Subject: Long-reach arm for water-jet trimming

Hello,

We build cells that trim car headliners and carpets, and sell them through system integrators. For the next cell we want our own floor-standing six-axis robot arm with a pure-water cutting head. We expect to build 300 a year.

The arm must reach 3,106 mm from the base's axis to the wrist centre. Its flange is to ISO 9409-1-40-4-M6 and must carry any tool of 20 kg whose centre lies up to 80 mm in front of it and 50 mm off its axis. From base to flange the axes run at 180, 178, 178, 400, 400 and 600°/s. The nozzle must return to a point within 0.2 mm. The arm has to work in front, overhead and behind without turning its base. The base turns at least 160° each way, the forearm rolls 170° and the wrist tilts 80°.

Water comes at 3,800 bar for a 0.2 mm jet. Our own overhead tube brings it and follows the base round; it is 1/4 inch, with 59° cones and 9/16-18 glands. There is air at 6 bar in 8 mm hose. Our cabinet holds the amplifiers and controller and feeds three-phase 200 V and 24 V. If power or air fails, the jet must shut; if power fails, the arm must hold its position. Mist from the jet wets everything near the wrist.

The arm is fixed with M16 floor anchors, on a footprint of at most 1.8 x 1.0 m. Our crane should lift it complete, at 850 kg or less.

This is an upper-middle product: uptime comes before price, but price is compared. We have machining, sheet metal, welding and assembly in house. Around us are the usual suppliers for moulding, printing, forging, foundry work, gears, heat treatment, tube, electronics and coating.

Regards

The designer's answer:

### What the load asks of each axis

The axes are S (base), L (shoulder), U (elbow), R (forearm roll), B (wrist tilt) and T (flange). The worst static case for L and U is the arm stretched level. I estimate 110 kg for the lower arm, 50 kg for the elbow and 27 kg for forearm and wrist, all to be weighed.

| Axis | Needs | Motor and reduction | Gives, rated / peak | Motor speed |
|---|---|---|---|---|
| S | about 550 kg·m² to turn | 4.4 kW, 118:1 | 1,960 / 4,900 N·m | 3,540 rpm |
| L | 9.81 × (110×0.55 + 50×1.2 + 27×2.3 + 20×3.15) = 2,400 N·m | 4.4 kW, 141:1 | 3,130 / 7,800 | 4,180 |
| U | 9.81 × (27×1.15 + 20×2.0 + 50×0.08) = 740 N·m | 1.8 kW, 161:1 | 1,070 / 2,690 | 4,780 |
| R | 38 (tool) + 2 (wrist) + 6 (water coil) = 46 N·m | 400 W, 75:1 | 51 / 127 | 5,000 |
| B | 20×9.81×0.19 + 1.5 = 39 N·m | 400 W, 80:1 | 44 / 96 | 5,330 |
| T | 10 (tool) + 5 (coil) = 15 N·m | 400 W, 50:1 | 33 / 73 | 5,000 |

The big motors may run at 5,000 rpm and the small ones at 6,000. S reaches full speed in 3.14 / (4,900/550) = 0.35 s. The cutting head, about 8 kg with the water coils, loads B with at most 8×9.81×0.387 = 30 N·m.

### Where the 3.1 m goes

Axis L stands 145 mm ahead of S. The lower arm is 1,150 mm long. The forearm is 1,800 mm long and 200 mm above U. Together: 145 + 1,150 + √(1,800² + 200²) = 3,106 mm.

| Choice | Alternative | Why it loses |
|---|---|---|
| Short lower arm, long forearm | Two equal links of about 1,475 mm | Carries the 50 kg elbow 0.33 m further out: 160 N·m more on L |
| U driven at the elbow | Motor at the shoulder with a parallel rod | The linkage falls into line before 180°; swinging from front to back needs more, and U keeps 260° |
| B and T motors in the fork | Motors at the elbow, long shafts | A 30/24 mm steel shaft 1.4 m long whirls near 2,400 rpm, and the motors need 5,000 |
| Swivels on L, U, B; coils on R, T | Swivels everywhere | The axes of R and T are taken by cables and tool |

The fork motors cost U only 1.7×9.81×(1.62 + 1.53) = 53 N·m. The lower arm stands beside the middle plane, so the forearm can fold past it.

### Getting 3,800 bar past the joints

The tube is 6.35 mm cold-worked 316 with a 2.15 mm bore. On R and T it is wound into a coil that twists like a clock spring. Bending stress is E·r·θ/L. R's 170° over one 6 m length gives 193,000×3.175×2.97/6,000 = 303 MPa, above the ±300 I expect the tube to last at, even before the turns' own weight. The next tube is therefore wound on behind each coil. With 9.1 m free on R this falls to 200 MPa, with 8.8 m on T's 90° to 110. Uneven sharing may bring them to 233 and 140, and the turns' own weight adds up to 110 and 75, still to be tested. That makes 343 and 215. T stops at ±90° because ±180° would give 280 + 75 = 355 MPa; the jet stands square to T's axis, so this leaves it half a circle to point in. R's 343 is still too much, and a cracked tube bursts. The elbow coil needs rests that cut its weight's share to a third: 233 + 110/3 = 270 MPa; their shape has to be worked out.

### A needle that shuts by itself

Water lifts the 1.5 mm needle with 380×1.77 = 670 N, and friction adds up to 370 N. A spring of 122 N/mm, compressed 12 mm, shuts it with about 1,470 N, less 180 N at worst. Six bar under the 70 mm piston gives a net 2,120 N. The strongest spring with all the friction asks 2,020 N to start; the 1.2 mm lift adds 146 N, but by then the water's 670 N helps.

At the nozzle tube's bore the equivalent stress is 1.73×380×1.11 = 730 MPa, and more at its spanner flats and in the valve body's inlet chamber, against a yield of 690. Valve body and nozzle tube are therefore proved once at 5,700 bar, which leaves these places in compression.

### Links and wrist

The forearm tube is 114 mm outside with 8 mm walls. Even U's whole peak torque gives 2,690,000/66,000 = 41 MPa, about three times that at the edge of the 8 mm lead hole. A crossed-roller ring of 80 x 165 x 22 mm carries it. On B, the gear's own bearing locates the wrist and a 6908 floats on the other side.

### Materials and processes at 300 a year

Sand casting suits this number: patterns are affordable, and cores form the cable ways. Every casting has draft and 3 to 6 mm of stock on its main faces.

| Pieces | Material | Process |
|---|---|---|
| Base | cast iron | sand cast, milled |
| Turret, lower arm | ductile iron | sand cast, milled |
| Shoulder duct, elbow housing and cover, forearm tube, fork, side covers, wrist body | aluminium A356 | sand cast, milled |
| Floor, connector, motor and plug plates, arm cap, hand cover, pinion washer | steel S235 | laser-cut; tapped where needed |
| Hood, its floor, panel and lid | steel DC01, 2 mm | laser-cut; hood and floor folded |
| Elbow plate, rail, spoke, swivel disc and strap, line bracket | aluminium 5052 | laser-cut; tapped where needed |
| Wrist bracket, pulley flanges | stainless 304 | laser-cut; bracket folded and tapped |
| Centre gear, pinion | 16MnCr5 | turned, hobbed, hardened, ground |
| Cable pipe, trunnion, cross shaft | C45 | turned |
| Posts | 11SMnPb30 | turned from hexagon bar |
| Pulleys, nose cap, adapter, piston, actuator cap | aluminium 6061 | turned, milled |
| Roll flange, actuator base | aluminium 7075 | turned |
| Tool foot and bracket | aluminium 6061 | milled |
| Tool flange | stainless 304 | turned |
| Cable sleeve | acetal | turned |
| Valve body; nozzle tube and nut | stainless 316 | milled; turned |
| Valve seat | stainless 420 | turned, hardened, ground |
| Valve spring | SiCr spring steel | coiled |
| Water coils | 316 tube | bent |
| Battery board | FR4 | etched, placed |

Bought: motors with brakes and encoders, reducers, bearings, seals, belts, mitre gears, swivels, couplings, solenoid valve, needle and orifice.

### Cables and air

The harness enters at the base and lies in a slack loop. It rises through a 62 mm pipe on S, then runs through the shoulder duct, the hollow lower arm and the elbow bridge. S's 180° spreads over 1.3 m, about 140° per metre. Wrist cables unplug under the hood and pass a 25 mm sleeve on R. The air hose runs with the harness to the elbow, then follows the water coils.

### Assembly and service

Base and turret come first, then L and the lower arm, then motor S. The elbow is built on the bench with U and R. Forearm, coil and wrist follow, then covers and cutting head. Hood and side covers open onto the belts, whose motors slide in slots. Four M20 hoist rings, which belong to the crane, lift the arm on its floor plate by upright slings from a spreader frame.

### Check against the brief

The model below still lacks the elbow coil's rests and the hard stops of S, L and U; both hold up its release.

- Reach: met, 3,106 mm.
- 20 kg tool: met for L, U and T on static torque with the estimated masses; R and B are tightest, 46 of 51 and 39 of 44 N·m, and not shown until the friction of their seals, bearings and swivel is measured and added.
- Speeds: every motor stays within its rpm limit. Lifting the stretched, loaded arm at full speed asks 2,400×3.1 = 7.5 kW of L's 4.4 kW motor, and 740×3.1 = 2.3 kW of U's 1.8 kW, so only in short bursts; how long the motors bear them has to be worked out from their torque curves, then tested.
- Return within 0.2 mm: to be tested.
- Front, overhead and behind: met, L 90° back to about 110° forward, just short of the floor, U 200 + 60 = 260°.
- Base turn: met, ±180° against 160°.
- Forearm roll: met, ±170°. With U folded more than 60° down, the coil would clear the lower arm only within ±60° of roll, so U stops at 60° down; with the lower arm upright, the wrist centre still comes down to 540 + 1,150 + 200×cos 60° - 1,800×sin 60° = 231 mm above the floor plate.
- Wrist tilt: the joint gives 80° up and 95° down, but clearance is to be tested. At 90° up the coil at rest would clear the line guard by only about 3 mm, and a quarter turn of T the wrong way widens its 8.7 turns by 161×0.25/8.7 = 5 mm in radius. B therefore stops at 80° up, as asked, where the coil's rim stands about 161×sin 10° = 28 mm higher.
- Flange, glands, air and supply connections: met, with four M6 on a 40 mm circle, a 50 mm spigot and a 25 mm recess; a 9/16-18 port for the supply tube's gland and 59° cone; a push-in coupling for 8 mm hose; and sockets for 200 V and 24 V.
- 3,800 bar and coil life: to be tested; coil life is **missed** on R, with 343 MPa against 300 until the elbow coil has its rests. T's coil has 215.
- Jet shuts: met with the friction estimated above, at least 1,290 N against 1,040. Opening has only 5% in hand at 6 bar; if the real friction proves higher, the piston must grow before release.
- Arm holds: every motor has a spring-applied brake; holding to be tested.
- Mist: lip seals at the wrist, stainless screws; to be tested.
- Footprint: met, 1,560 x 830 mm of 1,800 x 1,000, with holes for M16 anchors, whose pull in the buyer's floor is still to be worked out.
- Mass: 495 + 203 + 8 = 706 kg estimated, of 850 allowed; to be weighed.
- 300 a year: processes chosen for it.
- Uptime: not shown; the life of reducers, belts, swivels and harness must be calculated for the cell's duty.
- Price: not costed.

Other weak spots: only L has a mechanical stop, forwards at 137°, where the arm would meet the floor first, and at U's -200° limit the bridge passes the lower arm by about 7 mm, part of which raw castings may take; the first ones must be measured there. An overrun could strike someone or tear a water tube. Hard stops at both ends of S, L and U are **missed**: S's must stand beyond 160° and L's front one ahead of the floor. Their places on the castings have to be worked out, and their buffers, which on S must take 550×3.14²/2 = 2,700 J and the energy of the turning rotor and gears. R, B and T need safety-rated limits, still to be set in the buyer's controller: R at ±170°, B at 80° up and 95° down, T at ±90°.

design.py (build123d, millimetres) builds the pieces and their assembly, and ends with product, the parts list, where each made piece names the folder of its shop programs. Its other words: bodies: what moves as one, the first standing still; joins: how the copies of a body hold; joints: a tree, each at 0 in the pose drawn; stops: copies that meet at the end of a range; couples: gears, screws, belts and cables; springs: their two ends; cables: drawn only; order: each copy with the way it comes from, and how far; show: about six seconds of the product at work; stands: false if it is held, hung or bolted down; mounted: what a wall, door or bench holds; yearly: how many are made in a year; spec: the ratings, loads, sizes and flows of such a product; drives: what moves each axis; tools: tool points with their payload; tolerances: datums, sizes and fits that matter, by piece. Part 1 of 6:

FILE: design.py
"""Six-axis long-reach arm (20 kg, 3,106 mm) with a pure-water cutting head.

Each link has its own frame: X forward, Y to the robot's left, Z up.
"""

import math
from functools import cache
from typing import NamedTuple

from build123d import *


# ---------------------------------------------------------------- axes and pose
L_AHEAD, L_HIGH = 145, 540
LOWER_ARM, FOREARM_OFFSET, FOREARM, WRIST_LENGTH = 1150, 200, 1800, 105
L_POSE, U_POSE, B_POSE = -17, 56, -39  # about +Y: positive leans forward
S_RANGE, L_RANGE, R_RANGE, B_RANGE, T_RANGE = (-180, 180), (-90, 110), (-170, 170), (-80, 95), (-90, 90)
U_RANGE = (-200, 60)
# B and T are the controller's limits with the wrist coil on; the bare arm reaches 140 and 360 each way
# The limits of R, B and T must be set as safety-rated ones in the buyer's controller.
# Standing on a floor, the arm would meet it at about 112 of L, and the controller stops short of that.
# Past 60 of U, the elbow coil's union and outer loop would clear the lower arm only with R within 60 each way, so U ends there.

DRAFT, STOCK, LEAD_IN, KEY_PLAY = 1.2, 3, 0.5, 0.3
PITCH = {3: 0.5, 4: 0.7, 5: 0.8, 6: 1, 8: 1.25, 10: 1.5, 12: 1.75, 16: 2, 20: 2.5}
CLEAR = {3: 3.4, 4: 4.5, 5: 5.5, 6: 6.6, 8: 9, 10: 11, 12: 13.5, 16: 17.5, 20: 22}
HEAD = {3: 5.5, 4: 7, 5: 8.5, 6: 10, 8: 13, 10: 16, 12: 18, 16: 24, 20: 30}
COUNTERBORE = {3: 6.5, 4: 8, 5: 9.5, 6: 11, 8: 15, 12: 20, 16: 26}
PLAY = 0.03  # on a radius, between the fixed and the turning parts of a bought unit
PILOT_PLAY, GROUND_PLAY = 0.1, 0.05  # on a diameter: a made spigot in its pilot, and a bought drive's or ring's h7 spigot in its H7 seat
SEAT_GRIP, SEAT_PLAY = 0.02, 0.02  # on a diameter: a bearing's ring that is pressed, and one that floats
DOWEL_LONG = {5: 16, 6: 20, 10: 30}  # ISO 2338 m6 in H7 holes, half in each piece
# A diamond pin clocks what a pilot or dowel centres. The small one takes up 0.05 each way in their distance, the large one 0.28.
DIAMOND = {5: (4.98, 1, 3.5), 10: (9.9, 1.5, 7)}  # its head over the lands, their width, and its waist
DIAMOND_COLLAR, COLLAR_PLAY = {5: (7, 1.5), 10: (13, 2)}, (0.5, 0.1)  # across and thick: it is pressed down to its collar, which the other piece then covers
BUSH_LONG, BUSH_RIB = 16, 1.6  # of the rubber bushes round the harness


def ring(pcd, count, start=0, centre=(0, 0)):
    return [polar(pcd / 2, start + 360 * k / count, centre) for k in range(count)]


def polar(r, angle, centre=(0, 0)):
    return centre[0] + r * math.cos(math.radians(angle)), centre[1] + r * math.sin(math.radians(angle))


def groups(pcd, middles, offsets, centre=(0, 0)):
    return [polar(pcd / 2, m + o, centre) for m in middles for o in offsets]


def corners(u, v, centre=(0, 0)):
    return [(centre[0] + i * u, centre[1] + j * v) for i, j in ((1, 1), (-1, 1), (-1, -1), (1, -1))]


# ---------------------------------------------------------------- bought drives
class Servo(NamedTuple):
    """AC servo with brake and absolute encoder. The flange's face is z = 0 and the shaft points to +z."""
    side: float
    flange: float
    frame: float
    brake: float
    encoder: float
    pilot: float
    spigot: float
    pcd: float
    screw: int
    shaft: float
    shoulder: float
    end: float
    key: tuple  # width, how far it stands out, length
    end_screw: int
    plugs: tuple  # thread of the power socket and of the encoder socket
    socket: float  # depth of the power socket


BIG_SERVO = Servo(180, 18, 160, 55, 40, 114.3, 4, 200, 12, 35, 12, 54.5, (10, 3, 34), 8, (50, 20), 130)
MID_SERVO = Servo(130, 12, 130, 45, 35, 110, 4, 145, 8, 24, 8, 45, (8, 3, 30), 6, (36, 20), 152)
SMALL_SERVO = Servo(60, 6, 72, 32, 22, 50, 3, 70, 5, 12, 7, 21.5, (4, 1.5, 10), 5, (16, 12), 88)


class Cycloid(NamedTuple):
    """Two-stage cycloidal reducer. The carrier's face is z = 0 and the reducer lies below it."""
    flange: float
    body: float
    out: float
    length: float
    front: float  # depth of the flange's front and back
    back: float
    pcd: float
    bolts: int
    out_pcd: float
    out_screw: int
    out_offsets: tuple
    hollow: float
    crank_pcd: float
    planet: float
    ratio: float
    dowel: tuple


S_CYCLOID = Cycloid(347, 300, 250, 94, 40, 70, 324, 16, 190, 16, (-18, 0, 18), 74, 164, 60, 34.86, polar(100, 62))
L_CYCLOID = Cycloid(325, 284, 250, 112, 34, 62, 304, 16, 220, 16, (-22.5, -7.5, 7.5, 22.5), 56, 126, 90, 141, polar(112, 64))
U_CYCLOID = Cycloid(244, 204, 180, 92, 34, 56, 224, 12, 138, 12, (-27, -9, 9, 27), 42, 88, 62, 161, polar(76, 68))
CASE_SCREW, BOLT_GROUPS, CARRIER_THREAD = 12, (30, 150, 270), 26


class Wave(NamedTuple):
    """Strain-wave gear. The output's face is z = 0 and the input shaft points to -z."""
    flange: float
    body: float
    length: float
    rim: float
    pcd: float
    bolts: int
    out: float
    out_pcd: float
    out_screw: int
    out_bolts: int
    spigot: float
    pilot: tuple  # the input cover's boss: diameter, height
    shoulder: float  # of the input shaft
    hollow: float
    ratio: int


R_WAVE = Wave(110, 86, 47, 9, 98, 8, 68, 52, 6, 8, 36, (70, 6), 68, 29, 50)
B_WAVE = Wave(93, 72, 37, 6, 82, 6, 56, 37, 5, 8, 20, (0, 0), 38, 0, 80)
T_WAVE = Wave(93, 72, 37, 6, 82, 6, 56, 37, 5, 4, 20, (50, 8), 63, 0, 50)
WAVE_SCREW, WAVE_SPIGOT, WAVE_THREAD = 5, 3, 13
# Gear R's hollow shaft runs in two bearings, between two seals: bore, diameter, width and level.
R_INPUT = {"Rear seal": (45, 55, 4, -53), "Rear bearing": (45, 58, 7, -48), "Front bearing": (35, 47, 7, -20.5), "Front seal": (35, 42, 4, -13)}

# ---------------------------------------------------------------- floor plate and base
PLATE_BACK, PLATE_FRONT, PLATE_WIDE, PLATE_THICK = -700, 860, 830, 20
SPARE_HOLES = [(x, s * y) for x, y in ((727, 170), (640, 205), (425, 205), (338, 170), (-333, 205), (-522, 135)) for s in (1, -1)]
# The robot is built and moved on its plate. It hangs from a spreader frame by four upright slings, on M20 hoist rings with 20 of thread that belong to the crane.
# Each takes about 190 kg, and the centre of gravity lies 250 inside them.
LIFTING_HOLES = [(x, s * y) for x, y in ((705, 368), (-560, 205)) for s in (1, -1)]
FOOT, FOOT_HIGH, ANCHOR_SEAT = 455, 28, 22.5
ANCHORS, FLOOR_DOWELS = corners(192.5, 160) + corners(160, 192.5), corners(122, 205)[1::2]
DECK_TOP, DECK_UNDER, BASE_DRUM = 126, 92, 384
BOX_BACK, BOX_FRONT, BOX_WIDE, BOX_HIGH = -390, -240, 270, 188
BRACKET_HOLES = corners(95, 42, (0, 60))
WINDOW_WIDE, WINDOW_LOW, WINDOW_HIGH = 232, 30, 162
CONNECTOR_SCREWS = [(y, z) for y in (-112, 0, 112) for z in (20, 170)]
CONNECTOR_THICK, COVER_SHEET, BOARD_THICK = 4, 3, 1.6
SOCKET_HOLE, SOCKET_SCREWS, SOCKET_FLANGE, SOCKET_LEVERS = (35, 112), (16, 65), (21.5, 70), 57  # heavy-duty size 24B, upright, and its width over the levers' pivots
SOCKET_PITCH, SOCKETS_AT = 60, (-32, 95)
SOCKETS = [(SOCKETS_AT[0] + k * SOCKET_PITCH, SOCKETS_AT[1]) for k in (0, -1, 1)]  # power of S and L, power of the others, encoders
AIR_INLET, AIR_FACE, SPARE_PORT, FOOT_HOLE = (-345, 77), 131, (-306, 140), (115, 14)
EARTH_AT, BOARD_AT, BOARD_SIZE, BOARD_HOLES, BOARD_SPACER = (64, 75), (81, 136), (64, 40), (28, 16), 8
BOARD_PLUGS = [(19, -12), (9, -12), (-20, -8)]  # cell A, cell B, encoders
CELL_AT, CELL_D, CELL_LONG, HOLDER_SCREWS = (96, 73), 14.5, 50, [(33, 0), (-33, 0)]
BASE_TOOLING, WEEP_NOTCH, WEEP_AT = ring(284, 4, 45), (24, 42, 4), (-300, 129)
BASE_LOOM, ARM_LOOM, CLIP_EAR, CLIP_THICK = 48, 38, 9, 1.6  # the harness's diameter at its two clips
LOOP_START, LOOP_LEVEL, LOOP_BEND = (-205, -36), 30, 60  # its slack loop under the deck
BASE_CLIP_AT, BASE_CLIP_SEAT = (LOOP_START[0], LOOP_START[1] + BASE_LOOM / 2 + CLIP_EAR), LOOP_LEVEL + BASE_LOOM / 2 + 1
# New grease goes in on the motor's side of each big reducer, and drives the old through cranks and discs to a drain on its output side
S_DRAIN, L_DRAIN, U_DRAIN, GREASE_WAY = (S_CYCLOID.crank_pcd / 2, 102), polar(97, -30), (-144, LOWER_ARM + 65), 6.8
PIPE_D, PIPE_BORE, PIPE_FLANGE, PIPE_TOP = 70, 62, 84, 286
MOUTH_D, MOUTH_BORE, MOUTH_TOP = 92, PIPE_D + 6, 304  # the turret's collar round the pipe's mouth

# ---------------------------------------------------------------- axis S and the turret
S_FACE = 116
SKIRT_D, SKIRT_LOW, TABLE_D, TABLE_LOW, TABLE_TOP = 380, 129, 476, 213, 259
S_MODULE, PINION_TEETH, CENTRE_TEETH, BACKLASH = 3, 21, 71, 0.2
S_MOTOR_AT, S_MOTOR_PAD = (-S_MODULE * (PINION_TEETH + CENTRE_TEETH) / 2, 0), 282
GEAR_LOW, GEAR_WIDE, GEAR_SCREWS = 228, 20, ring(104, 6)
CENTRE_BEARING, CENTRE_BEARING_AT, PIPE_SEAL, PIPE_SEAL_AT, S_GREASE = (85, 110, 13), 250, (70, 90, 10), 265, (-6, 238)
S_OUTLET, S_OUTLET_TOP, FLOAT = (20, 100), 270.5, 0.5  # FLOAT: the end room of a floating bearing
SHIPPING_BOLTS = [([(100, -196), (45, -214)], 258), ([(-100, 196), (45, 214)], 254)]  # the pair on the right, which has a pad, and that on the left: holes and seat
MARK_PAD, MARK_SCREWS, PEDESTAL_RIB, PEDESTAL_SCREW, GUARD_HOLE = 146, [(-96, 327), (-96, 309)], 228, (-7, 272), (137, 610)
SPOT_FACE = 2  # below the cast skin, under the heads on pad and rib
MARK_SEAT, RIB_SEAT = MARK_PAD - SPOT_FACE, PEDESTAL_RIB - SPOT_FACE
TURRET_TOOLING = [(-196, -104), (-196, 104), (176, 134)]
L_AXIS = (L_AHEAD, L_HIGH)
L_FACE, L_MOTOR_FACE, DRUM_D, DRUM_RIM = -134, 22, 350, -104
L_GREASE = ring(226, 4, 0, L_AXIS)[:3]
FIN, FIN_SLOPE = [(140, 690, 9), (158, 770, 14), (196, 766, 14), (220, 672, 9)], [(-58, 775), (-10, 716)]
DUCT_AT, DUCT_FACE, DUCT_WALL, DUCT_PORT, DUCT_PCD, DUCT_END = (-80, 358), -215, -199, 84, 102, -293
DUCT_LONG = math.dist(DUCT_AT, L_AXIS)
DUCT_SLOPE = math.degrees(math.atan2(L_HIGH - DUCT_AT[1], L_AHEAD - DUCT_AT[0]))
DUCT_COLLAR, DUCT_FOOT = (166, 18), (130, 34)  # across and long
BUFFER_BLOCK, BUFFER_LONG, L_BUFFER_AT = 140, 40, (-140, 312)  # the arm meets the buffer at 137 of L
EYE_AT, EYE_SEAT = (292, 128), 622  # the eye, good for 340 kg, lifts the turret alone; the table's four bolts only take the brackets that lock S for shipping
DISC_D, DISC_AT, DISC_THICK, SWIVEL_HOLE = 220, 328, 8, 20.5

# ---------------------------------------------------------------- lower arm
ARM_PARTING, ARM_WALL = -165, 8
ARM_DISC, ARM_RECESS, ARM_RIM, ARM_OUTER, ARM_HUB, ARM_HUB_END = 360, 280, -110, -205, 152, -290
ARM_HEAD, ARM_HEAD_END, ARM_PORT, U_FACE, U_BOLT_SEAT = 220, -282, 160, -122, -152
# Height, back, front, outer side, inner side, edge radius. The neck's back leaves room for the elbow's bridge at the negative end of U.
ARM_ROWS = [(20, -46, 46, -268, -150, 12), (85, -49, 49, -274, -148, 14), (140, -72, 84, -282, -133, 18), (195, -100, 126, -288, -113, 20),
            (240, -102, 122, -290, -116, 22), (300, -98, 108, -289, -132, 22), (380, -92, 99, -288, -143, 22), (600, -84, 95, -287, -145, 22),
            (900, -48, 95, -287, -145, 22), (990, -50, 98, -284, -142, 22), (1080, -82, 99, -277, -140, 20), (1150, -96, 96, -274, -140, 18)]
ARM_ROOM = [(10, -36, 36, -259, -178, 10), (85, -39, 39, -264, -178, 10), (140, -60, 71, -273, -178, 12), (195, -91, 116, -279, -160, 14),
            (240, -94, 113, -281, -134, 14), *[(z, a + ARM_WALL + 1, b - ARM_WALL - 1, c + ARM_WALL, d - ARM_WALL, 14) for z, a, b, c, d, _ in ARM_ROWS[5:10]],
            (1080, -66, 86, -262, -157, 14), (1130, -70, 76, -258, -160, 14)]
HAND_HOLE, HAND_HOLE_D, HAND_PAD, HAND_FACE, HAND_PCD = (5, 620), 90, 130, -139, 110
ARM_PLUGS = [([(-40, 300), (50, 300)], -288.5, -133), ([(-15, 800), (55, 800)], -286.5, -145.5)]  # clamping holes, and their plugs' levels in the outer and inner wall
ARM_TOOLING = [spot for spots, *_ in ARM_PLUGS for spot in spots]
CAP_D, CAP_THICK, CAP_PORT, CAP_PCD = 198, 4, 80, 180
STAY_HOLES, STAY_PAD = [(-238, 203), (-166, 203)], (129, 186, 232)  # the pad's face, lower edge and upper edge
HUB_SCREW, HUB_SCREW_SEAT, LUG_FACE, LUG_HOLE = (28, 90), -273.5, 106, (-178, 1026)
HUB_BORE, ARM_BOSS, ARM_EARTH_AT, ARM_EARTH_FACE = 110, 18, (0, LOWER_ARM + 36), -159
ARM_CLIP_AT, ARM_CLIP_FACE, ARM_CLIP_SPACER = (HAND_HOLE[0] - 24, HAND_HOLE[1]), -268, 55  # its screw faces the hand hole

# ---------------------------------------------------------------- elbow
ELBOW_DRUM, ELBOW_RIM, ELBOW_SIDE, ELBOW_ROOM, ELBOW_TOP, U_MOTOR_FACE = 282, -104, 88, 76, 294, 3
U_GREASE = ring(170, 2)
BRIDGE_AT, BRIDGE_END, BRIDGE_BORE, BRIDGE_PCD = (168, 158), -292, 54, 72
BRIDGE_REACH = math.hypot(*BRIDGE_AT)
BRIDGE_ANGLE = math.degrees(math.atan2(BRIDGE_AT[1], BRIDGE_AT[0]))
GROMMET_AT, GROMMET_FACE, GROMMET_D = (25, 62), 192, 40
COVER_PLATE, COVER_HUB, COVER_TIP, COVER_DEEP = 8, 67, 58, 62
COVER_SCREWS = [(-60, 0), *[(x, s * z) for x, z in ((40, 58), (165, 53)) for s in (1, -1)], (BRIDGE_REACH + 51, 0)]
HOOD_THICK, HOOD_TOP, HOOD_BACK, HOOD_FRONT, HOOD_LOW, HOOD_STEP, HOOD_RAKE = 2, 300, -156, 262, 88, 222, 5
HOOD_FLAP_LONG, HOOD_FLOOR_LONG, HOOD_LAP = 208, 58, 20
HOOD_OUTLET, HOOD_OUTLET_D, OUTLET_CABLES = (-143, 62), 28, [(-4, 10), (7.5, 5)]  # the cables: place along x, diameter
HOOD_LIP, LIP_SCREWS, CHEEK_SCREWS = 252, [(112, 268), (178, 268)], [(20, 172)]
HOOD_SCREWS, PANEL_SCREWS = LIP_SCREWS + CHEEK_SCREWS, [*CHEEK_SCREWS, (85, 150), (178, 237)]
HOOD_PADS, HOOD_PAD_D = {"+Y": LIP_SCREWS + PANEL_SCREWS, "-Y": HOOD_SCREWS}, 20
HOUSING_SIDE, HOOD_SEAT = ELBOW_SIDE - 2.5, ELBOW_SIDE - 0.1  # the hood clears the raw casting and bears on milled pads
LID_AT, LID_SIZE, LID_SCREWS = (45, 0), (200, 104), (88, 42)
HOUSING = [(-75, 95, 10), (98, ELBOW_TOP + 1, 30), (228, ELBOW_TOP + 1, 14), (228, 108, 40), (125, -20, 10)]
SEAL_STRIP, SEAL_PRESS, SEALS_MEET = 12, 1.2, -100  # the hood's two seals: width, how far they are drawn into what they press on, and where they meet
BAY_DRAINS, DRAIN_D = [(146, 38), (186, 93)], 8  # at the belt bay's lowest points with the forearm level and pointing down
STRAP_AT, STRAP_WIDE, LINE_PADS, LINE_BRACKET_THICK, LINE_CLAMPS = 232, 36, [(208, 126), (208, 166)], 8, (240, 266)  # for the swivel on U and the coil's rear end
R_AXIS = (0, FOREARM_OFFSET)
R_WEB, R_FACE, NOSE_END, NOSE_D = 194, 252, 262, 174
# RU124, ordered with twelve M6 holes in each ring. At 13 kN a screw its joints stay shut to 3,300 N m; U's peak puts 2,250 N m on them.
ROLLER_RING, ROLLER_AT, ROLLER_PCDS, ROLLER_BOLTS, ROLLER_SCREW, ROLLER_HEADS = (80, 165, 22), 258, (97, 148), 12, 6, 6.5
ROLLER_INNER, ROLLER_OUTER = (ring(pcd, ROLLER_BOLTS, 180 / ROLLER_BOLTS) for pcd in ROLLER_PCDS)
ROLLER_SHOULDER, ROLLER_RELIEF = 134, 1.5  # the housing's shoulder bears on the outer ring only
R_GREASE = (244, FOREARM_OFFSET)
ROLL_FLANGE, ROLL_PILOT, ROLL_FLOOR, ROOT_FACE = 190, 120, 270, 300
SLEEVE_D, SLEEVE_BORE, SLEEVE_START = 28, 25, 166

# ---------------------------------------------------------------- belts: HTD 5M, 9 wide
BELT_PITCH, BELT_WIDE, BELT_BACK, PITCH_LINE = 5, 9, 1.7, 0.57
PULLEY_TEETH, ROLL_PULLEY_TEETH = 24, 36
GROOVE_WIDE, GROOVE_DEEP, GROOVE_TIP = 3.2, 2.1, 0.5  # for ISO 13050 H5M belts; the tips' radius clears the root of the belt's tooth
PULLEY_HUB, PULLEY_RIM, PULLEY_FLANGE, PULLEY_LONG = 3, 1.5, 43, 15
R_CENTRES, B_CENTRES, T_CENTRES = 61.8, 177.5, 275  # belts 275, 475 and 670 long
MOTOR_PLATE, MOTOR_PLATE_THICK, SLOTS, SLOT_TRAVEL = (66, 94), 5, (22, 39.5), 4
R_SPACER, PLUG_SPACER, PLUG_SPACERS, PLUG_PLATE_THICK = 25, 100, [(s * 9, SLOTS[1]) for s in (1, -1)], 5
R_BOSS = 18  # motor R's spacers stand on spot faces in four bosses of the web, square to axis R
ROLL_PULLEY_SCREWS = ring(37, 6)


class Connector(NamedTuple):
    """A round connector to IEC 61076-2. Its panel socket is screwed into the plug plate, and its moulded plug passes through the cable sleeve."""
    thread: int
    pitch: float
    stud: int
    stud_pitch: float
    af: float
    d: float
    long: float


CONNECTORS = {"Power": Connector(12, 1, 16, 1.5, 19, 17, 52), "Encoder": Connector(12, 1, 16, 1.5, 19, 15, 45), "Solenoid": Connector(8, 1, 8, 1, 11, 10, 33)}
SOCKET_HEX, SOCKET_MATE, SOCKET_BACK, CONNECTOR_PCD = 5, 7, 16, 40
# Each cable to the wrist has its own: kind, and place on the plug plate.
WRIST_CONNECTORS = [*zip(("Power", "Encoder") * 2, ring(CONNECTOR_PCD, 4, 45)), ("Solenoid", (0, 0))]

# ---------------------------------------------------------------- forearm and wrist
TUBE_D, TUBE_WALL, ROOT_SEAT, JOINT_FACE, JOINT_D, JOINT_PILOT, JOINT_SEAT = 114, 8, 318, 1266, 144, 96, 1282
ROOT_BOLTS = groups(166, (45, 135, 225, 315), (-12, 12))
JOINT_BOLTS = groups(122, (45, 135, 225, 315), (-11.5, 11.5))
ROOT_DOWEL, JOINT_DOWEL = [(0, 83)], [(0, 61)]
TUBE_MOUTH, FOREARM_BUSH_AT = 84, JOINT_FACE - 5  # a split bush shuts the fork's motor bay off from the tube
ROOT_POCKET, JOINT_POCKET, POCKET_ANGLES, POCKET_CUTTER = (ROOT_SEAT, 420, 73, 28), (JOINT_SEAT, 1362, 52, 23), (45, 135, 225, 315), 6  # floor, end, inner wall, half width
RAIL_PADS, RAIL_LOW, RAIL_THICK, LEAD_HOLE = (590, 1030), 66, 5, 8
RAIL_SCREWS = [(x + s * 16, 0) for x in RAIL_PADS for s in (-1, 1)]
FORK_SIDE, FORK_HIGH, FORK_GAP, FORK_BACK, FORK_THROAT, BAY = 62, 60, 50, 1412, 1686, (1442, 1674, 33)
SIDE_COVER_DEEP, SIDE_COVER_SEAT = 31, 8
SIDE_SCREWS = [(x, s * 54.5) for x in (1455, 1552, 1668, 1765) for s in (1, -1)] + [(FOREARM + 54.5, 0)]
B_FACE, BODY_SIDE, BODY_D, BODY_WEB, T_FACE, CAP_END, NOSE_CAP = 31, 48, 100, 24, 91, 100, 97
WRIST_BEARING, SHAFT_BEARING, FLANGE_SEAL = (40, 62, 12), (12, 28, 8), (50, 62, 7)
LEFT_SEAL, RIGHT_SEAL, SHAFT_SEAL = (72, 85, 7), (45, 62, 7), (15, 24, 7)  # on axis B
MITRE_MODULE, MITRE_TEETH, MITRE_BACK, MITRE_WIDE = 1.5, 20, 28, 6
TOOL_SPIGOT, TOOL_RECESS, TOOL_PCD = 50, 25, 40  # ISO 9409-1-40-4-M6
NOSE_FLAT, NOSE_SCREWS, B_SWIVEL_AT, WRIST_SHEET, WRIST_BEND = 46, [(s * 8, 86) for s in (1, -1)], 116, 3, 4  # the bracket of the swivel on B

# ---------------------------------------------------------------- cutting head and water line
ADAPTER_D, ADAPTER_END, TOOL_FOOT, FOOT_END = 112, 117, (80, 76), 172
FOOT_SCREWS, BRACKET_SCREWS, BRACKET_THICK = corners(31, 27), [(0, 14), (0, -14)], 40
VALVE_AT, VALVE_TOP, VALVE_SIZE, VALVE_SCREWS, VALVE_PORT = 387, -46, (36, 48, 40), [(13.5, -14), (-13.5, -14)], -27
FOOT_DOWELS, BRACKET_DOWELS, VALVE_DOWELS = [(31, 0), (-31, 0)], [(13, 28), (-13, -22)], [(13.5, -5.5), (-13.5, -33)]
GLAND_THREAD, GLAND_PITCH, GLAND_DEEP = 14.29, 1.411, 9  # 9/16-18 UNF
PORT_FLOOR, PORT_CONE, TUBE_TIP, TUBE_CONE = 10.5, 4.35, 3.2, 59  # 1/4 inch cone and thread (F250C): the tube's 59 degrees seal at its tip in the port's 60
ACTUATOR_D, PISTON_D, ACTUATOR_SCREWS, NEEDLE_D, VALVE_LIFT = 90, 70, ring(80.5, 6), 1.5, 1.2
WATER_D, WATER_WALL, HOSE_D = 6.35, 2.1, 8
WATER_BORE = WATER_D - 2 * WATER_WALL
TUBE_BEND = 32  # the least radius that the tube's maker allows
ELBOW_COIL, WRIST_COIL = (217, 11, 1260), (161, 9, 1320)  # radius, pitch and degrees; each takes one 6 m length of tube
WRIST_FIRST = (18, 450)  # pitch and degrees of the open turn before them, which takes the clamp
ELBOW_WHIP, WRIST_WHIP = (16, 945), (8.2, 1415)  # pitch and degrees of the turns that each coil's whip adds behind it
BUNDLE_LONG, ELBOW_STRAPS, WRIST_STRAPS = 86, range(15, 360, 120), (20, 155, 275)  # three straps keep the turns of each coil together
SWIVEL_IN, SWIVEL_PARTING, SWIVEL_OUT, SWIVEL_STUD, SWIVEL_PORT, SWIVEL_REACH = 24, 40, 56, 20, 24, 34
COIL_THREAD, COIL_END, AIR_ELBOW_HIGH = 0.907, 14, 20  # the coils' ends are 1/4-28 UNF, left-handed
RAIL_BACK, RAIL_FRONT, RAIL_WIDE, TAIL_AT, TAIL_END, CLAMP_SCREWS = 478, 1078, 88, 24, 900, 10
RAIL_CLAMPS = (520, 690, 1000, 1062)  # two on each side of the union, so that neither coil twists it
SOLENOID_AT, SOLENOID_SCREWS = (665, -22), [(-22, 0), (22, 0)]
SPOKE_ANGLE, SPOKE_THICK, CLAMP_GAP, CLAMP_HIGH, GUARD_D, GUARD_AT = 50, 5, 0.3, 11, 22, (62, 72)

BASE = Pos(0, 0, PLATE_THICK) * Rot(0, 0, -90)
TURRET = BASE
LOWER = TURRET * Pos(L_AHEAD, 0, L_HIGH) * Rot(0, L_POSE, 0)
ELBOW = LOWER * Pos(0, 0, LOWER_ARM) * Rot(0, U_POSE, 0)
FORE = ELBOW * Pos(0, 0, FOREARM_OFFSET)
WRIST = FORE * Pos(FOREARM, 0, 0) * Rot(0, B_POSE, 0)
FLANGE = WRIST


# ================================================================ features
# A side ("+Y") names the way a face looks, a level where it lies on that axis, and (u, v) the other two coordinates in the order x, y, z.
def point(side, level, u=0, v=0):
    return Vector(*{"X": (level, u, v), "Y": (u, level, v), "Z": (u, v, level)}[side[1]])


def sign(side):
    return 1 if side[0] == "+" else -1


def normal(side):
    return point(side, sign(side))


def on(side, level, u=0, v=0, turn=0):
    """A place whose z looks to that side."""
    return Plane(point(side, level, u, v), point(side, 0, 1, 0), normal(side)).location * Rot(0, 0, turn)


def rounded(points):
    """A closed wire through (point, corner radius)."""
    bends = []
    for (a, _), (p, r), (b, _) in zip(points[-1:] + points[:-1], points, points[1:] + points[:1]):
        u, v = (a - p).normalized(), (b - p).normalized()
        half = math.radians(u.get_angle(v)) / 2
        bends.append((p + u * (r / math.tan(half)), p + (u + v).normalized() * (r / math.sin(half) - r), p + v * (r / math.tan(half))) if r else (p, None, p))
    edges = []
    for (start, middle, end), (following, _, _) in zip(bends, bends[1:] + bends[:1]):
        if middle is not None:
            edges.append(Edge.make_three_point_arc(start, middle, end))
        if (following - end).length > 1e-6:
            edges.append(Edge.make_line(end, following))
    return Wire(edges)


def outline(side, level, points):
    """A face from corners (u, v) or (u, v, radius)."""
    face = Face(rounded([(point(side, level, *p[:2]), p[2] if len(p) > 2 else 0) for p in points]))
    return face if face.normal_at().dot(normal(side)) > 0 else -face


def frame(u0, u1, v0, v1, r=0):
    return [(u0, v0, r), (u1, v0, r), (u1, v1, r), (u0, v1, r)]


def disc(side, level, d, centre=(0, 0)):
    return Face(Wire.make_circle(d / 2, Plane(on(side, level, *centre, turn=37))))


def pear(side, level, r0, r1, long, centre=(0, 0)):
    """The face round two circles, the second one further along u."""
    lean = math.degrees(math.acos((r0 - r1) / long))
    far = (centre[0] + long, centre[1])
    a, b, c, d, e, f = (point(side, level, *polar(*p)) for p in ((r0, lean, centre), (r0, 180, centre), (r0, -lean, centre), (r1, -lean, far), (r1, 0, far), (r1, lean, far)))
    face = Face(Wire([Edge.make_three_point_arc(a, b, c), Edge.make_line(c, d), Edge.make_three_point_arc(d, e, f), Edge.make_line(f, a)]))
    return face if face.normal_at().dot(normal(side)) > 0 else -face


def prism(side, a, b, points):
    return Solid.extrude(outline(side, a, points), point(side, b - a))


def rod(side, d, a, b, centre=(0, 0)):
    return Solid.make_cylinder(d / 2, abs(b - a), Plane(on("+" + side[1], min(a, b), *centre)))


def turned(profile, side="+Z", centre=(0, 0)):
    """A solid of revolution from corners (radius, level) or (radius, level, corner radius)."""
    wire = rounded([(point(side, p[1], *polar(p[0], 0 if side[1] == "Z" else -53, centre)), p[2] if len(p) > 2 else 0) for p in profile])
    return Solid.revolve(Face(wire), 360, Axis(point(side, 0, *centre), normal(side)))


def tube(bore, d, a, b):
    return turned([(bore / 2, a), (d / 2, a), (d / 2, b), (bore / 2, b)])


def drafted(face, long, edge=0, taper=DRAFT):
    """The face drawn out along its normal with draft, and its far edges rounded."""
    way = face.normal_at()
    solid = Solid.extrude_taper(face, way * long, taper)
    return solid.fillet(edge, solid.faces().sort_by(Axis((0, 0, 0), way))[-1].edges()) if edge else solid


def lobe(axis, parting, points, low, high, edge=0):
    """A boss that reaches from the parting to low and to high, with draft both ways."""
    halves = [drafted(outline(s + axis, parting, points), abs(end - parting), edge) for s, end in (("-", low), ("+", high))]
    return halves[0].fuse(halves[1])


def evened(rows, count):
    """Rows at even steps, on curves that pass through the given ones and never overshoot them."""
    steps = [max(math.dist(a[:2], b[:2]), math.dist(a[2:4], b[2:4])) for a, b in zip(rows, rows[1:])]
    rates = [[(v - u) / h for u, v in zip(a, b)] for a, b, h in zip(rows, rows[1:], steps)]
    slopes = [rates[0], *([2 * p * q / (p + q) if p * q > 0 else 0 for p, q in zip(a, b)] for a, b in zip(rates, rates[1:])), rates[-1]]
    for i in range(count):
        s, k = i * sum(steps) / (count - 1), 0
        while k < len(steps) - 1 and s > steps[k]:
            s, k = s - steps[k], k + 1
        t, h = s / steps[k], steps[k]
        yield [(1 + 2 * t) * (1 - t) ** 2 * a + t * (1 - t) ** 2 * h * p + t * t * (3 - 2 * t) * b + t * t * (t - 1) * h * q for a, b, p, q in zip(rows[k], rows[k + 1], slopes[k], slopes[k + 1])]


def limb(side, rows, count, parting=None):
    """A smooth solid through rounded sections. A row is (u, v of one edge, u, v of the other, lowest level, highest level, edge radius); with a parting its flanks have draft."""
    sections = []
    for au, av, bu, bv, low, high, r in evened(rows, count):
        middle = (low + high) / 2 if parting is None else parting
        a, b = point(side, middle, au, av), point(side, middle, bu, bv)
        across, halves = (b - a).normalized(), []
        for level in (high, low):
            rise = point(side, level - middle)
            lean = across * (0 if parting is None else rise.length * math.tan(math.radians(DRAFT + 0.5)))
            radius = min(r, rise.length - 2, (b - a).length / 2 - lean.length - 1)
            halves.append([(a + rise + lean, radius), (b + rise - lean, radius)])
        widest = ([], []) if parting is None else ([(a, 0)], [(b, 0)])
        sections.append(rounded(widest[0] + halves[0] + widest[1] + halves[1][::-1]))
    return Solid.make_loft(sections)


class Cut(NamedTuple):
    """A machined feature, from the level top down to the level floor.

    kind: "face" (open and round), "flat" (open, d is its two sides), "seat" (bored to size), "spot" (flat-bottomed), "drill" (through),
    "blind" (drilled), "ream", "tap" (blind) or "tap through". was: the diameter that is free already. lead: its mouth is chamfered.
    """
    name: str
    kind: str
    side: str
    spots: list
    d: float
    top: float
    floor: float
    was: float = 0
    lead: bool = False
    pitch: float = 0

    @property
    def deep(self):
        return abs(self.top - self.floor)

    @property
    def thread_pitch(self):
        return self.pitch or PITCH[self.d]

    @property
    def drill(self):
        """Diameter and full depth of the drilled hole."""
        if self.kind.startswith("tap"):
            return round(self.d - self.thread_pitch + 0.001, 1), self.deep + 3 * self.thread_pitch * (self.kind == "tap")
        return (self.d - 0.2, self.deep + 1) if self.kind == "ream" else (self.d, self.deep)

    def solids(self):
        if self.kind == "flat":
            return [prism(self.side, self.top, self.floor, corners(self.d[0] / 2, self.d[1] / 2, s)) for s in self.spots]
        r = self.d / 2
        profile = [(0, 0), *([(r + LEAD_IN, 0), (r, LEAD_IN)] if self.lead else [(r, 0)]), (r, self.deep)]
        if self.kind in ("blind", "ream", "tap") and not self.was:
            d, deep = self.drill
            profile += [(d / 2, self.deep), (d / 2, deep)] * (self.kind != "blind") + [(0, deep + d / 2 * math.tan(math.radians(20)))]
        else:
            profile += [(0, self.deep)]
        return [turned([(a, self.top - sign(self.side) * b) for a, b in profile], self.side, s) for s in self.spots]

    def places(self, level):
        return [on(self.side, level, *s) for s in self.spots]


def cut_away(*solids):
    add(list(solids), mode=Mode.SUBTRACT)


def machine(cuts):
    cut_away(*[solid for cut in cuts for solid in cut.solids()])


def dowel_holes(name, side, spots, d, level):
    return Cut(name, "ream", side, spots, d, level, level - sign(side) * (DOWEL_LONG[d] / 2 + 1))


def collar_seat(side, spot, d, level):
    across, deep = (size + play for size, play in zip(DIAMOND_COLLAR[d], COLLAR_PLAY))
    return Cut("seat of the diamond pin", "spot", side, [spot], across, level, level - sign(side) * deep)


def zero_mark(side, spot, level):
    """A drilled dot. Each axis has one on both its links, in line at zero: that finds the motor's turn, and the encoder gives the rest"""
    return Cut("zero mark", "blind", side, [spot], 3, level + sign(side), level - 1.5 * sign(side))


def shifted(spots, centre):
    return [(centre[0] + u, centre[1] + v) for u, v in spots]


def case_holes(unit, centre=(0, 0)):
    return ring(unit.pcd, unit.bolts, 180 / unit.bolts, centre)


def carrier_holes(unit, centre=(0, 0)):
    return groups(unit.out_pcd, BOLT_GROUPS, unit.out_offsets, centre)


def output_holes(unit, centre=(0, 0)):
    return ring(unit.out_pcd, unit.out_bolts, 180 / unit.out_bolts, centre)


def motor_holes(servo, centre=(0, 0)):
    return ring(servo.pcd, 4, 45, centre)


MIDDLE = [(0, 0)]


# ================================================================ castings
# Each is its outside with machining stock, less the room that its cores leave, less its cuts.
S_DOWEL = [(-S_CYCLOID.dowel[0], S_CYCLOID.dowel[1])]
BASE_CUTS = [
    Cut("underside", "flat", "-Z", [(-82, 0)], (650, 490), -STOCK, 0),
    *[Cut("weep notch", "flat", "-Z", [(WEEP_AT[0], s * WEEP_AT[1])], WEEP_NOTCH[:2], 0, WEEP_NOTCH[2]) for s in (1, -1)],
    Cut("seats of the carrier bolts", "spot", "-Z", carrier_holes(S_CYCLOID), COUNTERBORE[16], DECK_UNDER - STOCK, DECK_UNDER),
    Cut("seat of the pipe flange", "spot", "-Z", MIDDLE, PIPE_FLANGE + 2, DECK_UNDER - STOCK, DECK_UNDER, was=PIPE_D - 6),
    Cut("pipe bore", "seat", "-Z", MIDDLE, PIPE_D, DECK_UNDER, S_FACE + STOCK, was=PIPE_D - 6, lead=True),
    Cut("carrier pilot", "seat", "+Z", MIDDLE, S_CYCLOID.out, DECK_TOP, S_FACE, was=PIPE_D, lead=True),
    Cut("anchor seats", "spot", "+Z", ANCHORS, 39, FOOT_HIGH + 1, ANCHOR_SEAT),
    Cut("tooling holes", "drill", "+Z", BASE_TOOLING, 6.8, DECK_TOP, DECK_UNDER - STOCK),
    Cut("their plugs", "tap", "+Z", BASE_TOOLING, 8, DECK_TOP, DECK_TOP - 12, was=6.8),
    dowel_holes("floor dowels", "-Z", FLOOR_DOWELS, 10, 0),
    collar_seat("+Z", *S_DOWEL, 10, S_FACE),
    dowel_holes("carrier dowel", "+Z", S_DOWEL, 10, S_FACE),
    Cut("clip screw", "tap", "-Z", [BASE_CLIP_AT], 6, BASE_CLIP_SEAT, BASE_CLIP_SEAT + 13),
    zero_mark("+X", (0, 112), 226.5),
    Cut("carrier bolts", "drill", "+Z", carrier_holes(S_CYCLOID), CLEAR[16], S_FACE, DECK_UNDER),
    Cut("anchor bolts", "drill", "+Z", ANCHORS, CLEAR[20], ANCHOR_SEAT, 0),
    Cut("holes for the shipping bracket", "tap", "+X", BRACKET_HOLES, 6, FOOT / 2 + 1, FOOT / 2 - 11),
    Cut("connector plate", "tap", "-X", CONNECTOR_SCREWS, 5, BOX_BACK, BOX_BACK + 11),
    Cut("seat of the air filter", "spot", "-Y", [AIR_INLET], 36, -BOX_WIDE / 2, -AIR_FACE),
    Cut("air inlet", "tap through", "-Y", [AIR_INLET], 16, -AIR_FACE, 14 - AIR_FACE, pitch=1.5),
    Cut("seat of the spare port", "spot", "-Y", [SPARE_PORT], COUNTERBORE[16], -BOX_WIDE / 2, 1 - AIR_FACE),
    Cut("spare port", "tap through", "-Y", [SPARE_PORT], 12, 1 - AIR_FACE, 14 - AIR_FACE),
    Cut("hole in the foot", "tap", "-Y", [FOOT_HOLE], 6, -FOOT / 2, 10 - FOOT / 2),
    Cut("grease way from the carrier", "blind", "+Z", [(0, S_DRAIN[0])], GREASE_WAY, S_FACE, S_DRAIN[1]),
    Cut("grease drain", "blind", "+Y", [(0, S_DRAIN[1])], 8.5, BASE_DRUM / 2 + 2, S_DRAIN[0] - 4),
    Cut("its plug", "tap", "+Y", [(0, S_DRAIN[1])], 10, BASE_DRUM / 2 + 2, BASE_DRUM / 2 - 13, was=8.5),
]


def connector_box():
    """Drawn on past its back face, which a core forms."""
    return drafted(outline("+Z", -STOCK, frame(BOX_BACK - 30, BOX_FRONT, -BOX_WIDE / 2, BOX_WIDE / 2, 12)), BOX_HIGH + STOCK, 8)


@cache
def base_outside():
    half, under, wide = FOOT / 2, -STOCK, BOX_WIDE / 2
    flank = [(half, half, 52), (100, half, 25), (78, half - 22, 25), (-78, half - 22, 25), (-100, half, 25), (-half, half, 52)]
    with BuildPart() as base:
        add(drafted(outline("+Z", under, flank + [(x, -y, r) for x, y, r in flank[::-1]]), FOOT_HIGH - under, 3))
        add(drafted(disc("+Z", under, BASE_DRUM + 6), DECK_TOP - under, 22))
        add(drafted(outline("+Z", under, frame(100, half + 1.5, -112, 112, 8)), DECK_TOP - 1 - under, 4))
        for angle in (45, 135, 225, 315):
            add(drafted(outline("+Z", under, frame(150, 228, -12, 12, 8)), DECK_TOP - 3 - under, 4).rotate(Axis.Z, angle))
        add(drafted(outline("+Z", under, frame(BOX_BACK + 30, -100, -wide + 6, wide - 6, 10)), DECK_TOP - 4 - under, 10))
        add(connector_box())
        cut_away(prism("+X", BOX_BACK - 40, BOX_BACK, frame(-150, 150, -10, 200)))
    return base.part


@cache
def base_room():
    """Open below; the harness runs from the window, under the deck, to the pipe."""
    below = -STOCK - 10
    with BuildPart() as room:
        add(turned([(0, below), (174, below), (172, DECK_UNDER - 2, 12), (PIPE_D / 2 - STOCK, DECK_UNDER - 2), (PIPE_D / 2 - STOCK, S_FACE + STOCK),
                    (S_CYCLOID.out / 2 - STOCK, S_FACE + STOCK), (S_CYCLOID.out / 2 - STOCK, DECK_TOP + 10), (0, DECK_TOP + 10)]))
        add(drafted(outline("+Z", below, frame(-300, 208, -94, 94, 12)), DECK_UNDER - 4 - below, 8))
        add(drafted(outline("+Z", below, frame(-300, -165, -116, 116, 12)), DECK_TOP - 18 - below, 8))
        add(drafted(outline("+Z", below, frame(BOX_BACK + 17, BOX_FRONT - 13, -122, 122, 10)), BOX_HIGH - 12 - below, 6))
        add(prism("+X", BOX_BACK - 10, BOX_BACK + 30, frame(-WINDOW_WIDE / 2, WINDOW_WIDE / 2, WINDOW_LOW, WINDOW_HIGH, 10)))
        cut_away(drafted(disc("-Z", DECK_TOP, 22, BASE_CLIP_AT), DECK_TOP - BASE_CLIP_SEAT))
    return room.part


@cache
def make_base():
    with BuildPart() as base:
        add(base_outside())
        cut_away(base_room())
        machine(BASE_CUTS)
    return base.part


S_FLANGE, S_END = S_FACE + S_CYCLOID.back, S_FACE + S_CYCLOID.length
L_FLANGE = L_FACE + L_CYCLOID.back
GEAR_ROOF, CENTRE_FLOOR = CENTRE_BEARING_AT + 3, CENTRE_BEARING_AT + CENTRE_BEARING[2] + FLOAT
DUCT_SCREWS = ring(DUCT_PCD, 4, 45 + DUCT_SLOPE, DUCT_AT)
TURRET_CUTS = [
    Cut("skirt", "face", "-Z", MIDDLE, SKIRT_D + 16, SKIRT_LOW - 6, SKIRT_LOW, was=350),
    Cut("seat of the case flange", "spot", "-Z", MIDDLE, S_CYCLOID.flange + 3, S_FLANGE - STOCK, S_FLANGE, was=S_CYCLOID.body - 6),
    Cut("case pilot", "seat", "-Z", MIDDLE, S_CYCLOID.body, S_FLANGE, S_END + 1, was=S_CYCLOID.body - 6, lead=True),
    Cut("centre bearing", "seat", "-Z", MIDDLE, CENTRE_BEARING[1] + SEAT_PLAY, GEAR_ROOF, CENTRE_FLOOR, was=PIPE_SEAL[1] - 6, lead=True),
    Cut("pipe seal", "seat", "-Z", MIDDLE, PIPE_SEAL[1], CENTRE_FLOOR, PIPE_SEAL_AT + PIPE_SEAL[2], was=PIPE_D + 6, lead=True),
    Cut("case bolts S", "tap", "-Z", case_holes(S_CYCLOID), CASE_SCREW, S_FLANGE, S_FLANGE + 18),
    Cut("pad of motor S", "flat", "+Z", [S_MOTOR_AT], (182, 174), S_MOTOR_PAD + 6, S_MOTOR_PAD),
    Cut("pilot of motor S", "seat", "+Z", [S_MOTOR_AT], BIG_SERVO.pilot, S_MOTOR_PAD, S_MOTOR_PAD - 6, was=108, lead=True),
    Cut("bolts of motor S", "tap", "+Z", motor_holes(BIG_SERVO, S_MOTOR_AT), 12, S_MOTOR_PAD, S_MOTOR_PAD - 20),
    *[cut for spots, seat in SHIPPING_BOLTS for cut in (
        Cut("seats of the shipping bolts", "spot", "+Z", spots, 24, seat + 5, seat),
        Cut("shipping bolts", "tap through", "+Z", spots, 12, seat, TABLE_LOW))],
    Cut("tooling holes", "drill", "+Z", TURRET_TOOLING, 6.8, TABLE_TOP, TABLE_LOW),
    Cut("room for the case flange", "spot", "-Y", [L_AXIS], L_CYCLOID.flange + 2, DRUM_RIM, L_FLANGE, was=L_CYCLOID.body - 8),
    Cut("case pilot", "seat", "-Y", [L_AXIS], L_CYCLOID.body, L_FLANGE, L_FACE + L_CYCLOID.length + 2, was=L_CYCLOID.body - 10, lead=True),
    Cut("case bolts L", "tap", "-Y", case_holes(L_CYCLOID, L_AXIS), CASE_SCREW, L_FLANGE, L_FLANGE + 25),
    Cut("face for the duct", "flat", "-Y", [DUCT_AT], (184, 192), DUCT_FACE - STOCK, DUCT_FACE),
    Cut("duct screws", "drill", "-Y", DUCT_SCREWS, CLEAR[8], DUCT_FACE, DUCT_WALL),
    Cut("pad of motor L", "flat", "+Y", [L_AXIS], (196, 196), L_MOTOR_FACE + STOCK, L_MOTOR_FACE),
    Cut("pilot of motor L", "seat", "+Y", [L_AXIS], BIG_SERVO.pilot, L_MOTOR_FACE, -10, was=106, lead=True),
    Cut("posts of motor L", "tap", "+Y", motor_holes(BIG_SERVO, L_AXIS), 12, L_MOTOR_FACE, L_MOTOR_FACE - 21),
    Cut("grease ports L", "tap through", "+Y", L_GREASE, 8, L_MOTOR_FACE - STOCK, -10),
    Cut("grease port S", "tap", "+X", [S_GREASE], 10, TABLE_D / 2, TABLE_D / 2 - 12, pitch=1),
    Cut("grease way S", "drill", "+X", [S_GREASE], 9, TABLE_D / 2 - 12, 110),
    Cut("grease outlet S", "tap through", "+Z", [S_OUTLET], 8, S_OUTLET_TOP + 1, GEAR_ROOF),
    Cut("hole in the fin", "blind", "+X", [(-76, 738)], 12, 206, 186),
    Cut("hole in the guard", "blind", "+X", [GUARD_HOLE], 6, 307, 295),
    Cut("seats on the pad", "spot", "+X", MARK_SCREWS, COUNTERBORE[6], MARK_PAD + 1, MARK_SEAT),
    Cut("screws of the pad", "tap", "+X", MARK_SCREWS, 5, MARK_SEAT, MARK_SEAT - 12),
    Cut("seat on the rib", "spot", "+X", [PEDESTAL_SCREW], COUNTERBORE[8], PEDESTAL_RIB + 1, RIB_SEAT),
    Cut("screw in the rib", "tap", "+X", [PEDESTAL_SCREW], 8, RIB_SEAT, RIB_SEAT - 22),
    zero_mark("+X", (0, 174), 213),
    zero_mark("+X", (-94, L_HIGH), L_AHEAD + 173),
    Cut("buffer stud", "tap", "+X", [L_BUFFER_AT], 8, BUFFER_BLOCK + 1, BUFFER_BLOCK - 16),
    Cut("seat of the eye bolt", "spot", "+Z", [EYE_AT], 32, EYE_SEAT + 2, EYE_SEAT),
    Cut("eye bolt", "tap", "+Z", [EYE_AT], 12, EYE_SEAT, EYE_SEAT - 24),
]


def duct_box():
    """The tunnel that takes the harness to the duct, drawn from the parting."""
    return drafted(outline("-Y", 0, frame(DUCT_AT[0] - 80, DUCT_AT[0] + 80, 242, DUCT_AT[1] + 76, 26)), STOCK - DUCT_FACE)

@cache
def turret_outside():
    roof = math.tan(math.radians(DRAFT)) * 250
    with BuildPart() as table:
        add(turned([(0, TABLE_LOW - 10), (TABLE_D / 2, TABLE_LOW - 10), (TABLE_D / 2, TABLE_TOP + 10), (0, TABLE_TOP + 10)]))
        add(prism("+X", -250, 250, [(0, TABLE_LOW), (250, TABLE_LOW + roof), (250, TABLE_TOP - roof), (0, TABLE_TOP), (-250, TABLE_TOP - roof), (-250, TABLE_LOW + roof)]), mode=Mode.INTERSECT)
    with BuildPart() as skirt:
        add([rod("+Z", SKIRT_D, SKIRT_LOW - 10, TABLE_LOW + 10), rod("+Z", 290, TABLE_LOW, S_MOTOR_PAD + 10)])
        add(prism("+X", -250, 250, [(0, SKIRT_LOW - 5.8), (250, SKIRT_LOW - 5.8 + roof), (250, S_MOTOR_PAD - 9 - roof), (0, S_MOTOR_PAD - 9), (-250, S_MOTOR_PAD - 9 - roof), (-250, SKIRT_LOW - 5.8 + roof)]), mode=Mode.INTERSECT)
    r, pad = DRUM_D / 2, L_MOTOR_FACE - STOCK
    with BuildPart() as turret:
        add([table.part, skirt.part])
        add(lobe("Y", 0, frame(S_MOTOR_AT[0] - 86, S_MOTOR_AT[0] + 86, TABLE_LOW + 9, S_MOTOR_PAD + 5, 7), -84, 84, 3))
        add(lobe("Y", 0, frame(-60, 60, 262, S_MOTOR_PAD - 0.5, 6), -56, 56, 3))
        add(rod("+Z", MOUTH_D, TABLE_TOP, MOUTH_TOP + 5) & lobe("Y", 0, frame(-60, 60, TABLE_TOP + 5, MOUTH_TOP), -60, 60))
        add(lobe("Y", 0, frame(180, 213, 162, 222, 6), -14, 14, 4))  # lug for the zero mark of S
        add(lobe("Y", 0, [(52, 226, 14), (223, 226, 14), (223, 340, 40), (262, 425, 14), (52, 425, 14)], -84, 72, 10))  # pedestal
        add(lobe("Y", 0, frame(205, 228, 246, 336, 4), -66, 6, 2))  # its rib
        add(turned([(0, DRUM_RIM), (r - 2.4, DRUM_RIM, 3), (r, 0), (r - 40, pad, 6), (0, pad)], "+Y", L_AXIS))
        add(drafted(outline("+Y", pad - 4, frame(L_AHEAD - 91, L_AHEAD + 91, L_HIGH - 91, L_HIGH + 91, 14)), 4 + 2 * STOCK))
        add(turned([(r - 27, 0), (r - 0.5, 0), (r - 2, 56, 4), (r - 25, 56, 4)], "+Y", L_AXIS) & drafted(outline("+Y", -1, [L_AXIS, polar(260, -62, L_AXIS), polar(260, 10, L_AXIS)]), 60))  # shroud
        add(drafted(outline("+Y", 0, [(283, 560, 8), (317.5, 560, 8), (306, EYE_SEAT + 3, 8), (276, EYE_SEAT + 3, 8)]), 152, 3))  # guard beside the motor
        add(drafted(outline("-Y", 0, FIN), 98, 9))  # fin
        add(drafted(outline("-Y", 0, frame(96, BUFFER_BLOCK + 2.6, 246, 348, 10)), 168, 5))
        add(drafted(outline("-Y", 0, frame(125, MARK_PAD + 1.9, 292, 344, 3)), 108))  # pad beside the buffer
        add(drafted(outline("-Y", 0, frame(20, 124, TABLE_TOP - 25, TABLE_TOP + 5, 7)), TABLE_D / 2) & rod("+Z", TABLE_D, TABLE_LOW, S_MOTOR_PAD))  # pad of the shipping bolts
        cut_away(drafted(outline("+Y", -TABLE_D / 2, frame(140, 260, TABLE_LOW - 20, TABLE_LOW + 9)), 106))  # step under the table's rim
        add(duct_box().split(Plane.XZ.offset(108), Keep.TOP))
        big, small = L_CYCLOID.flange / 2 - 2, L_CYCLOID.body / 2 - STOCK
        cut_away(turned([(0, DRUM_RIM - 1), (big, DRUM_RIM - 1), (big - 0.8, L_FLANGE - STOCK), (small, L_FLANGE - STOCK), (small - 1.5, -10, 8), (53.5, -10), (53, 0), (54, 30), (0, 30)], "+Y", L_AXIS))
    return turret.part


@cache
def turret_rooms():
    """The reducer's and gears' room, the tunnel, the pocket that lightens the pedestal, and the slope beside the fin."""
    seal, bearing = PIPE_SEAL[1] / 2 - STOCK, CENTRE_BEARING[1] / 2 - STOCK
    with BuildPart() as gears:
        add(turned([(0, SKIRT_LOW - 20), (178, SKIRT_LOW - 20), (178, S_FLANGE - STOCK), (S_CYCLOID.body / 2 - STOCK, S_FLANGE - STOCK), (S_CYCLOID.body / 2 - STOCK, S_END + 5, 3),
                    (118, S_END + 5), (118, GEAR_ROOF, 4), (bearing, GEAR_ROOF), (bearing, GEAR_ROOF + 7), (seal, GEAR_ROOF + 7), (seal, S_MOTOR_PAD - 10), (MOUTH_BORE / 2, S_MOTOR_PAD - 10),
                    (MOUTH_BORE / 2, MOUTH_TOP + 14), (0, MOUTH_TOP + 14)]))
        add(turned([(0, S_END + 3), (30, S_END + 3, 4), (54, S_END + 16, 8), (54, S_MOTOR_PAD + 14), (0, S_MOTOR_PAD + 14)], "+Z", S_MOTOR_AT))
        add(rod("+Z", 108, S_END, GEAR_ROOF, S_MOTOR_AT) & rod("+Z", S_CYCLOID.body - 2 * STOCK, S_END, GEAR_ROOF))
    with BuildPart() as tunnel:
        add(prism("+Y", DUCT_WALL, -95, frame(DUCT_AT[0] - 65, DUCT_AT[0] + 65, 272, DUCT_AT[1] + 62, 14)))
        add(rod("+Y", DUCT_PORT, DUCT_FACE - 14, DUCT_WALL + 1, DUCT_AT))
    pocket = prism("+Y", -62, 80, frame(74, 202, 286, 348, 14))
    return gears.part, tunnel.part, pocket, prism("+X", 135, 220, [*FIN_SLOPE, (10, FIN_SLOPE[1][1]), (10, FIN_SLOPE[0][1])])


@cache
def make_turret():
    with BuildPart() as turret:
        add(turret_outside())
        for room in turret_rooms():
            cut_away(room)
        machine(TURRET_CUTS)
    return turret.part


# The shoulder duct lies along X from its leg to the hub on L. Inner edge, outer edge, half height, edge radius.
DUCT_ROWS = [(60, -204, -60, -204, 60, 54), (61, -250, -61, -255, 60, 50), (66, -283, -60, -322, 61, 40), (84, -299, -22, -362, 62, 30), (118, -303, 70, -367, 63, 26),
             (160, -303, 160, -367, 64, 26), (196, -303, 250, -366, 67, 28), (210, -301, 326, -358, 70, 36), (214, -296, 360, -322, 73, 56), (214, -282, 365, -282, 75, 70)]
DUCT_ROOM = [(42, -196, -42, -196, 42, 39), (42, -242, -42, -244, 42, 39), (56, -286, -52, -316, 53, 33), (80, -306, -18, -355, 56, 23), (118, -310, 70, -360, 57, 20),
             (160, -310, 160, -360, 58, 20), (200, -310, 248, -359, 61, 22), (216, -307, 322, -351, 63, 29), (222, -298, 352, -319, 66, 49), (223, -274, 356, -274, 66, 62)]
DUCT_CUTS = [
    Cut("leg", "face", "+Y", MIDDLE, 176, DUCT_FACE + 6, DUCT_FACE, was=70),
    Cut("hub", "face", "+Y", [(DUCT_LONG, 0)], DUCT_COLLAR[0] + 12, DUCT_END + 6, DUCT_END, was=110),
    Cut("screws", "tap", "+Y", ring(DUCT_PCD, 4, 45), 8, DUCT_FACE, DUCT_FACE - 16),
]


def duct_limb(rows, parting=None):
    return limb("+Z", [(*r[:4], -r[4], *r[4:]) for r in rows], 30, parting)


@cache
def duct_outside():
    middle, half = DUCT_LONG / 2, DUCT_FOOT[0] / 2
    with BuildPart() as duct:
        add(duct_limb(DUCT_ROWS, 0))
        add(rod("+Y", DUCT_COLLAR[0], DUCT_END - 30, DUCT_END + 10, (DUCT_LONG, 0)) & lobe("Z", 0, frame(middle, 400, DUCT_END - DUCT_COLLAR[1], DUCT_END + 12), -100, 100))
        foot = prism("+Y", DUCT_FACE - 50, DUCT_FACE + 10, frame(-half, half, -half, half, 28)).rotate(Axis.Y, DUCT_SLOPE)  # square to the turret
        add(foot & lobe("Z", 0, frame(-100, 100, DUCT_FACE - DUCT_FOOT[1], DUCT_FACE + 12), -100, 100))
        add(lobe("Z", 0, [(-100, -400), (400, -400), (400, DUCT_END + 5), (middle, DUCT_END + 5), (middle, DUCT_FACE + 5), (-100, DUCT_FACE + 5)], -100, 100), mode=Mode.INTERSECT)
        cut_away(drafted(outline("+Z", -85, frame(26, 46, DUCT_FACE - 23, DUCT_FACE - 7, 5)), 35))  # pocket in the foot
    return duct.part


@cache
def duct_room():
    return duct_limb(DUCT_ROOM)


@cache
def make_shoulder_duct():
    with BuildPart() as duct:
        add(duct_outside())
        cut_away(duct_room())
        machine(DUCT_CUTS)
    return duct.part


HEAD_AT, HEAD_TOP = (0, LOWER_ARM), LOWER_ARM + ARM_HEAD / 2
ARM_CUTS = [
    Cut("room for the case bolts", "spot", "+Y", MIDDLE, L_CYCLOID.flange + 6, ARM_RIM + 1, ARM_RIM - 8, was=L_CYCLOID.body),
    Cut("room for the case", "spot", "+Y", MIDDLE, L_CYCLOID.body + 6, ARM_RIM - 8, L_FACE + 4, was=L_CYCLOID.out - 8),
    Cut("carrier pilot L", "seat", "+Y", MIDDLE, L_CYCLOID.out, L_FACE + 4, L_FACE, lead=True),
    Cut("boss U", "face", "+Y", [HEAD_AT], 210, U_FACE + 4 + STOCK, U_FACE + 4, was=U_CYCLOID.out - 10),
    Cut("carrier pilot U", "seat", "+Y", [HEAD_AT], U_CYCLOID.out, U_FACE + 4, U_FACE, lead=True),
    Cut("pad of the hand hole", "face", "+Y", [HAND_HOLE], HAND_PAD + 12, HAND_FACE + STOCK, HAND_FACE, was=HAND_HOLE_D - 6),
    Cut("cover screws", "tap through", "+Y", ring(HAND_PCD, 4, 45, HAND_HOLE), 5, HAND_FACE, HAND_FACE - 16),
    Cut("seats of the bolts L", "spot", "-Y", carrier_holes(L_CYCLOID), COUNTERBORE[16], ARM_PARTING - 3, ARM_PARTING + 1),
    Cut("hub", "face", "-Y", MIDDLE, ARM_HUB + 18, ARM_HUB_END - STOCK, ARM_HUB_END, was=100),
    Cut("head", "face", "-Y", [HEAD_AT], ARM_HEAD + 6, ARM_HEAD_END - STOCK, ARM_HEAD_END, was=ARM_PORT - 6),
